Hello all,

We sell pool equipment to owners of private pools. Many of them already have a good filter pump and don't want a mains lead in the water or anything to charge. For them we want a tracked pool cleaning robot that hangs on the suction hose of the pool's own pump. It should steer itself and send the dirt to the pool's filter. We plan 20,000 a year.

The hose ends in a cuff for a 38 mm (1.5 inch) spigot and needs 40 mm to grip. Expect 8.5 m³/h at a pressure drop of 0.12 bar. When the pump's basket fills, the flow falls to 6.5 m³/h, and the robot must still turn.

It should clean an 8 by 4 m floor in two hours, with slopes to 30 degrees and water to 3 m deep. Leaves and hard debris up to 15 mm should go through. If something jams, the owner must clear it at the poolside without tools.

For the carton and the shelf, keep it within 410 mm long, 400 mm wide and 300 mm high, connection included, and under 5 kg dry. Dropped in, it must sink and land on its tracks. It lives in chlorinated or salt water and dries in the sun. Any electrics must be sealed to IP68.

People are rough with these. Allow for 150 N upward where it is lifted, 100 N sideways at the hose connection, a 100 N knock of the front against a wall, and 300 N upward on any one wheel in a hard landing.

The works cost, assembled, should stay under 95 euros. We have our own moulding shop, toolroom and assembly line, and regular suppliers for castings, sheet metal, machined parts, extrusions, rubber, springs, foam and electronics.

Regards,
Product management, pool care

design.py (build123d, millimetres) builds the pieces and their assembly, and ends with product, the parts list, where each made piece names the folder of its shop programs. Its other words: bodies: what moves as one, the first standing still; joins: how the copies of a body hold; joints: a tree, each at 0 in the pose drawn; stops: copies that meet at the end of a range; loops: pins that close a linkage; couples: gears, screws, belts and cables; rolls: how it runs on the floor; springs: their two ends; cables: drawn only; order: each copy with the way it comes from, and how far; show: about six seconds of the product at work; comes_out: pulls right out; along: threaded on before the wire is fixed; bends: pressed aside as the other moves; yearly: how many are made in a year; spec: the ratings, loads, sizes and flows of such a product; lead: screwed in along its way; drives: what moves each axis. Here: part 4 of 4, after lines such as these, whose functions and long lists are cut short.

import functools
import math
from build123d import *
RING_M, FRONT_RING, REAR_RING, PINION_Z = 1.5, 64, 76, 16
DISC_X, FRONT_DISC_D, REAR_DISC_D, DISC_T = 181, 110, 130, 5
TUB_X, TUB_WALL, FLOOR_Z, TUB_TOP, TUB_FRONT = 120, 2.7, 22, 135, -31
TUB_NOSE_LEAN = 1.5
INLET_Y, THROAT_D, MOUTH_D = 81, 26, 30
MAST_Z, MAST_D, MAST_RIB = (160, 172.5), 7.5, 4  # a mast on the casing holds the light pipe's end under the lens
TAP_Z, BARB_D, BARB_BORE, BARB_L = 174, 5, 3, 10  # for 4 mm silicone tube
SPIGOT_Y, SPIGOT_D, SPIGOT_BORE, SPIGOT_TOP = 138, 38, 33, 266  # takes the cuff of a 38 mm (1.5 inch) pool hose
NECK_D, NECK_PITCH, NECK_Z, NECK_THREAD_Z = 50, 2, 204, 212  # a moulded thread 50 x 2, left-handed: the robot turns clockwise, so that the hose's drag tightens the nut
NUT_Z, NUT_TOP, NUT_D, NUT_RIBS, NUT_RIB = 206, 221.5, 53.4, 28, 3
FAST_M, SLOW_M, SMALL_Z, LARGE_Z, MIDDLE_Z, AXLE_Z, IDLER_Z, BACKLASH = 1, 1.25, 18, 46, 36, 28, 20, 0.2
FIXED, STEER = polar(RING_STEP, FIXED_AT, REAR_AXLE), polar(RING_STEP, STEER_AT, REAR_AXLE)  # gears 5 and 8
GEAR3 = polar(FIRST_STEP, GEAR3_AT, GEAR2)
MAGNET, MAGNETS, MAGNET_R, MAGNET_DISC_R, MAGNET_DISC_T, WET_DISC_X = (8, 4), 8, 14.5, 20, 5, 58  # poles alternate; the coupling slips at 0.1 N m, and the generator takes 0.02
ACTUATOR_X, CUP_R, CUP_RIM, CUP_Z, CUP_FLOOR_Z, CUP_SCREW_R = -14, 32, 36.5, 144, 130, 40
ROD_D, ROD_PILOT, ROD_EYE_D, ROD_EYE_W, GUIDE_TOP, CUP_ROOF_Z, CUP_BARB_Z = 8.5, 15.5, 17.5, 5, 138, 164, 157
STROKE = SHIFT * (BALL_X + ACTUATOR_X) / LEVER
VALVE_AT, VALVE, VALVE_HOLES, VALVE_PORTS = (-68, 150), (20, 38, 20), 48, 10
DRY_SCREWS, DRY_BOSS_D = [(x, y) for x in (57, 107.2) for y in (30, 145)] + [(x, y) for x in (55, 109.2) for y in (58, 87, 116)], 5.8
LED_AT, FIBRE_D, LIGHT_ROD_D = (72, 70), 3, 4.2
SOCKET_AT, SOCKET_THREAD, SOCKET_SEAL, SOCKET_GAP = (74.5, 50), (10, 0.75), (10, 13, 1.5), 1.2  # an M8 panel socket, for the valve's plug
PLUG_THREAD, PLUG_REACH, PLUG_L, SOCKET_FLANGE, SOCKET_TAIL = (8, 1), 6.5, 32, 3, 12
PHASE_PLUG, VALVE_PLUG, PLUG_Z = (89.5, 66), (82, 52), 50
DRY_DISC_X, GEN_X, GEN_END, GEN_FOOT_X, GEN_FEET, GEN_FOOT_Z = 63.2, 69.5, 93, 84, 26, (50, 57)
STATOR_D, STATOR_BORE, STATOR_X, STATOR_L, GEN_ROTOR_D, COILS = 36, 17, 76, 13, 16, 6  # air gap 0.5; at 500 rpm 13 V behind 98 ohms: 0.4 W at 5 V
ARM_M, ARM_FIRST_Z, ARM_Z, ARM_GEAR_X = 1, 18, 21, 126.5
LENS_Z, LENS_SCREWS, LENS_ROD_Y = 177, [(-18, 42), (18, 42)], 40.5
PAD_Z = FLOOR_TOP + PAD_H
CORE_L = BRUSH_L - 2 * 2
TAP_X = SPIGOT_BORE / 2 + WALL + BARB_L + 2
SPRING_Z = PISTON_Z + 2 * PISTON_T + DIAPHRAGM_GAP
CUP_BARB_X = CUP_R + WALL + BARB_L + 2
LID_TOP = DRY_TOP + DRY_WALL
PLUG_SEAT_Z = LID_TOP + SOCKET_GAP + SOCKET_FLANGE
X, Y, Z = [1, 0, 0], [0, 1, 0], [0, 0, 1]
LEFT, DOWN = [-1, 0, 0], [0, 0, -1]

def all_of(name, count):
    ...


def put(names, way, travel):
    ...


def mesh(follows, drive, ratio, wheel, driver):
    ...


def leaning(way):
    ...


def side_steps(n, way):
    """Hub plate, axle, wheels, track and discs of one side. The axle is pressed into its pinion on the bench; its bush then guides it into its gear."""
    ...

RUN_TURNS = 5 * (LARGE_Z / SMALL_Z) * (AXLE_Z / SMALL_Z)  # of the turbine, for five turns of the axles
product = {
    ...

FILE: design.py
    "couples": [
        mesh("gear 2", "turbine", -SMALL_Z / LARGE_Z, "Gear two-1", "Gear one-1"), mesh("generator", "gear 2", -LARGE_Z / SMALL_Z, "Gear three-1", "Gear two-1"),
        mesh("gear 4", "gear 2", -SMALL_Z / MIDDLE_Z, "Gear four-1", "Gear two-1"), mesh("fixed axle", "gear 4", -MIDDLE_Z / AXLE_Z, "Axle gear-2", "Gear four-1"),
        mesh("gear 6", "fixed axle", -AXLE_Z / IDLER_Z, "Idler gear-1", "Axle gear-2"), mesh("gear 7", "gear 6", -1, "Idler gear-2", "Idler gear-1"),
        mesh("steering axle", "gear 4", -MIDDLE_Z / AXLE_Z, "Axle gear-1", "Gear four-1"),
        mesh("left rear wheel", "steering axle", PINION_Z / REAR_RING, "Rear wheel-1", "Final pinion-1"), mesh("right rear wheel", "fixed axle", PINION_Z / REAR_RING, "Rear wheel-2", "Final pinion-2"),
        *[{"follows": f"{hand} front wheel", "drive": f"{hand} rear wheel", "between": [f"Front wheel-{n}", f"Rear wheel-{n}"], "belt": f"Track-{n}"} for hand, n in (("left", 1), ("right", 2))],
        mesh("arm pinion", "right front wheel", FRONT_RING / PINION_Z, "Final pinion-3", "Front wheel-2"), mesh("intermediate wheel", "arm pinion", -ARM_FIRST_Z / ARM_Z, "Intermediate wheel-1", "Arm pinion-1"),
        mesh("brush", "intermediate wheel", -1, "Brush gear-1", "Intermediate wheel-1"),
    ],
    "loops": [{"type": "slot", "between": ["steering axle", "push rod"], "at": [ACTUATOR_X, *STEER], "axis": Y, "along": X}],
    "stops": [{"joint": "shift", "at": at, "between": ["Axle gear-1", "Gear housing-1"]} for at in (0, STROKE)],
    "springs": [{"copy": "Return spring-1", "from": ["chassis", [ACTUATOR_X, STEER[0], CUP_ROOF_Z]], "to": ["push rod", [ACTUATOR_X, STEER[0], SPRING_Z]]}],
    "bends": [["Diaphragm-1", plate] for plate in (*all_of("Diaphragm plate", 2), "Push rod-1")],
    "rolls": {"along": [0, -1, 0], "wheels": [["left rear wheel", "Rear wheel-1"], ["right rear wheel", "Rear wheel-2"]], "driven_by": "right rear wheel"},
    # The turbine at 8.5 m3/h: a jet of 4.4 m/s and 23 W, of which a quarter reaches its shaft at 500 rpm. That is 1.2 N m for tracks and brush, after the generator and the gears' friction.
    # That is 16 N of pull, and the tracks slip at 12 to 17: against a wall it keeps 480 rpm or more.
    # The diaphragm: 30 N, less the spring's 8 to 10; it moves 12 cm3 through the valve in a second.
    "drives": [{"joint": "turbine", "by": ["Turbine casing-1", "Turbine-1"], "rated": 0.11, "peak": 0.22, "speed": 3000},
               {"joint": "shift", "by": ["Upper cup-1", "Diaphragm plate-2"], "rated": 19, "peak": 22, "speed": 5}],
    # Supply: the generator gives three phases, 5 V and 0.075 A (0.4 W), through three wires to J1 and the board's bridge; a 5.1 V, 3 W diode clamps this rail.
    # Two supercapacitors in series (1.1 F) stand on the rail. They fill in a minute, and hold valve and controller for 25 s with the turbine stalled; a turn takes 3 s.
    # 3.3 V, 5 mA from the board's regulator feed the controller. It reads the turbine's speed from one phase, and lights the LED (4 mA), whose light the soft light pipe takes to the lens.
    # The pilot valve (5 V, 60 mA; it pulls in from 3.75 V) hangs on that rail by Q1, J2, the socket's two leads, which have a loop to lift the lid by, and its own lead and plug.
    # One tube brings it suction from the outlet, the other leads on to the diaphragm.
    # Without current it vents the diaphragm, and the robot runs straight. With current it passes the suction, which lifts the axle, and the robot turns on the spot.
    # There is no stop button: stopping the pool's pump stops everything. The generator's own resistance limits a short circuit to 0.15 A, so there is no fuse.
    "cables": [
        *[{"d": 1.1, "finish": f"{colour} plastic", "through": [*(["chassis", [GEN_END - 2, y, GEAR3[1] + 1.2 * k], [0, -1, 0]] for y in (GEAR3[0] - 15, 78)),
                                                               *(["chassis", [PHASE_PLUG[0], PHASE_PLUG[1] - 2 * k, z], DOWN] for z in (56, PLUG_Z))]} for k, colour in ((-1, "red"), (0, "yellow"), (1, "blue"))],
        *[{"d": 1.1, "finish": f"{colour} plastic", "through": [["chassis", [x, y + k, z], way] for x, y, z, way in (
            (*VALVE_PLUG, PLUG_Z, Z), (88, VALVE_PLUG[1], 86, [1, 0, 1]), (97, VALVE_PLUG[1] + 3, 82, DOWN), (86, VALVE_PLUG[1] + 6, 63, LEFT), (71, VALVE_PLUG[1] + 4, 72, Z), (*SOCKET_AT, LID_TOP + SOCKET_GAP - SOCKET_TAIL, Z))]}
          for k, colour in ((-1, "red"), (1, "black"))],
        {"d": 4, "finish": "black plastic", "through": [["chassis", [*SOCKET_AT, PLUG_SEAT_Z + PLUG_L], Z], ["chassis", [52, 34, 160], [-1, -0.4, 0]], ["chassis", [-30, 34, 130], [-1, 0.6, -0.5]],
                                                       ["chassis", [VALVE_AT[0], 115, 88], [0, 1, -0.3]], ["chassis", [VALVE_AT[0], VALVE_AT[1] - 13, 62], DOWN], ["chassis", [VALVE_AT[0], VALVE_AT[1] - 13, PAD_Z + VALVE[2] + 1], DOWN]]},
        {"d": FIBRE_D, "finish": "clear", "through": [["chassis", [*LED_AT, LID_TOP], Z], ["chassis", [*LED_AT, LID_TOP + 11], Z], ["chassis", [36, 56, 136], [-1, -0.4, 0]], *(["chassis", [0, LENS_ROD_Y, z], Z] for z in (MAST_Z[0] - 1, MAST_Z[1]))]},
        {"d": 6, "finish": "white silicone", "through": [["chassis", [-TAP_X, SPIGOT_Y, TAP_Z], LEFT], ["chassis", [-66, 148, 140], [-0.1, 0.1, -1]], ["chassis", [VALVE_AT[0], VALVE_AT[1] + 3, PAD_Z + VALVE[2] + BARB_L], DOWN]]},
        {"d": 6, "finish": "white silicone", "through": [["chassis", [VALVE_AT[0], VALVE_AT[1] + 3 + VALVE_PORTS, PAD_Z + VALVE[2] + BARB_L], Z], ["chassis", [-76, 174, 112], [-0.1, 0.35, 1]], ["chassis", [-80, 188, 138], [0, 0.45, 1]],
                                                         ["chassis", [ACTUATOR_X - CUP_BARB_X, STEER[0], CUP_BARB_Z], X]]},
    ],
    "order": [
        {"put": ["Chassis-1"]}, put(all_of("Nozzle insert", 2), DOWN, 15),
        put(all_of("Weight", 3), Z, 120), put(all_of("Weight screw", 6), Z, 120),
        {"group": "drive", "steps": [
            {"put": ["Turbine casing-1"]},
            {"group": "rotor", "steps": [{"put": ["Turbine-1"]}, put("Turbine disc-1", LEFT, 20), put("Stub axle-1", X, 20),
                                         put(["Turbine bearing inner-1", "Turbine bearing outer-1"], LEFT, 15), put(["Turbine bearing inner-2", "Turbine bearing outer-2"], X, 30)]}, put("@rotor", LEFT, 80),
            {"group": "lid", "steps": [{"put": ["Casing lid-1"]}, put("Casing gasket-1", X, 10)]}, put("@lid", LEFT, 20), put(all_of("Casing screw", 6), LEFT, 20),
            put("Gear housing-1", X, 30), put(all_of("Gear housing screw", 3), X, 40), put(all_of("Gear pin", 4), X, 35),
            put("Gear four-1", X, 30), put("Idler gear-1", X, 30), put("Idler gear-2", X, 30), put(all_of("Axle gear", 2), X, 30), put("Gear two-1", X, 30), put("Gear one-1", X, 30),
            put("Gear lid-1", X, 20), put(all_of("Gear lid screw", 5), X, 20),
            {"group": "magnet gear", "steps": [{"put": ["Gear three-1"]}, put(all_of("Wet magnet", MAGNETS), LEFT, 15), put(["Thrust bearing inner-1", "Thrust bearing outer-1"], X, 15), put("Coupling pin-1", X, 25)]},
            put("@magnet gear", X, 25), put("Coupling screw-1", X, 35)]},
        put("@drive", Z, 160), put(all_of("Floor screw", 4), DOWN, 20),
        {"group": "actuator", "steps": [
            {"put": ["Lower cup-1"]}, put("Push rod-1", DOWN, 30), put("Diaphragm plate-1", Z, 20), put("Diaphragm-1", Z, 20), put("Diaphragm plate-2", Z, 20), put("Rod screw-1", Z, 25),
            put("Return spring-1", Z, 25), put("Upper cup-1", Z, 30), put(all_of("Cup screw", 4), Z, 30), put("Axle sleeve-1", X, 15)]},
        {"put": ["@actuator"], "path": [[0, 0, 12], [0, 10, 0], [0, 0, 130]]}, put(all_of("Actuator screw", 2), DOWN, 120), put("Pilot valve-1", Z, 130), put(all_of("Valve screw", 2), Z, 130),
        {"group": "dry box", "steps": [
            {"put": ["Dry housing-1"]}, put("Control board-1", Z, 70), put(all_of("Board screw", 4), Z, 70),
            {"group": "alternator", "steps": [
                {"put": ["Generator frame-1"]}, put(["Generator bearing inner-1", "Generator bearing outer-1"], X, 30), put(["Stator-1", *all_of("Stator coil", COILS)], X, 25),
                {"group": "follower", "steps": [{"put": ["Coupling disc-1"]}, put(all_of("Dry magnet", MAGNETS), X, 10), put("Generator shaft-1", X, 10)]}, put("@follower", LEFT, 35), put("Magnet rotor-1", X, 30),
                {"group": "end cap", "steps": [{"put": ["Generator cap-1"]}, put(["Generator bearing inner-2", "Generator bearing outer-2"], LEFT, 15)]}, put("@end cap", X, 20), put(all_of("Generator cap screw", 2), X, 15)]},
            put("@alternator", Z, 60), put(all_of("Generator screw", 2), Z, 60), put("Lid seal-1", Z, 10),
            {"group": "box lid", "steps": [{"put": ["Dry lid-1"]}, put("Socket seal-1", Z, 10), put("Valve socket-1", Z, 20), put("Socket nut-1", DOWN, 15)]}, put("@box lid", Z, 60), put(all_of("Dry lid screw", len(DRY_SCREWS)), Z, 20)]},
        put("@dry box", Z, 160), put(all_of("Dry housing screw", 3), DOWN, 20), put("Valve plug-1", Z, 30),
        {"group": "hood", "steps": [{"put": ["Suction chamber-1"]}, put("Skirt-1", Z, 25)]}, put("@hood", DOWN, 20), put(all_of("Chamber screw", 4), DOWN, 30),
        put("Nozzle-1", DOWN, 60), put(all_of("Nozzle screw", 2), DOWN, 25),
        *[{"group": f"arm {n}", "steps": [{"put": [f"Arm base-{n}"]}, put(f"Brush bush-{n}", way, 15)]} for n, way in ((1, X), (2, LEFT))], put("@arm 2", X, 30),
        {"group": "roller", "steps": [{"put": ["Brush core-1"]}, put("Brush sleeve-1", X, CORE_L + 5), put("Brush cap-1", LEFT, 20), put("Brush cap-2", X, 20), put("Stub axle-3", X, 25)]},
        put("@roller", LEFT, 280), put("@arm 1", LEFT, 30), put("Gear pin-5", X, 25), put("Brush gear-1", X, 20), put("Intermediate wheel-1", X, 25),
        {"group": "take-off", "steps": [{"put": ["Arm pinion-1"]}, put("Stub axle-2", X, 15)]}, put("@take-off", X, 25),
        put("Arm cover-1", LEFT, 30), {"group": "arm lid", "steps": [{"put": ["Arm cover-2"]}, put("Axle bush-2", X, 20)]}, put("@arm lid", X, 30),
        *side_steps(1, LEFT), *side_steps(2, X),
        put(all_of("Float", 2), Z, 45),
        {"group": "top", "steps": [
            {"put": ["Cover-1"]}, put("Lens-1", DOWN, 40), put(all_of("Lens screw", 2), DOWN, 30), put("Bumper-1", [0, -1, 0], 60), put(all_of("Bumper screw", 4), DOWN, 60),
            {"group": "handle", "steps": [{"put": ["Handle bottom-1"]}, put("Handle top-1", leaning(1), 25)]}, put("@handle", leaning(1), 30),
            put(all_of("Handle washer", 2), DOWN, 40), put(all_of("Handle screw", 2), leaning(-1), 40)]},
        put("@top", [0, -TUB_NOSE_LEAN / (TUB_TOP - FLOOR_Z), 1], 160), put(all_of("Cover screw", 4), DOWN, 170),
        put("Swivel washer-1", Z, 15), put("Spigot-1", Z, 15), put("Swivel washer-2", Z, 55), {"put": ["Nut-1"], "path": [[0, 0, 4 * NECK_PITCH], [0, 0, 60]], "lead": -NECK_PITCH, "at": [0, SPIGOT_Y, NUT_Z]},
    ],
    "show": [{"light": True, "seconds": 0.4}, {"move": {"turbine": -RUN_TURNS * 360, "swivel": 200}, "seconds": 5, "steady": True}, {"move": {"shift": STROKE}, "seconds": 0.4}, {"move": {"shift": 0}, "seconds": 0.4}],
    "spec": {
        "grams": 4300,
        "size": [2 * DISC_X, None, SPIGOT_TOP], "volts": 5, "watts": 0.4, "ip": 68,
        "flows": [{"of": "water", "bar": 0.12, "in": [0, INLET_Y, FLOOR_Z], "out": [0, SPIGOT_Y, SPIGOT_TOP - 3], "bore": THROAT_D - 1}],
        # A jerk on the handle, a pull on the hose, a knock at the pool's wall, the stalled turbine on one axle, and a hard landing on one wheel
        "loads": [{"on": "Handle top-1", "newtons": 150, "way": Z}, {"on": "Spigot-1", "newtons": 100, "way": X}, {"on": "Bumper-1", "newtons": 100, "way": Y}, {"joint": "fixed axle", "newton_metres": 0.9},
                  {"on": "Front wheel-1", "newtons": 300, "way": Z}, {"on": "Rear wheel-2", "newtons": 300, "way": Z}],
    },
}
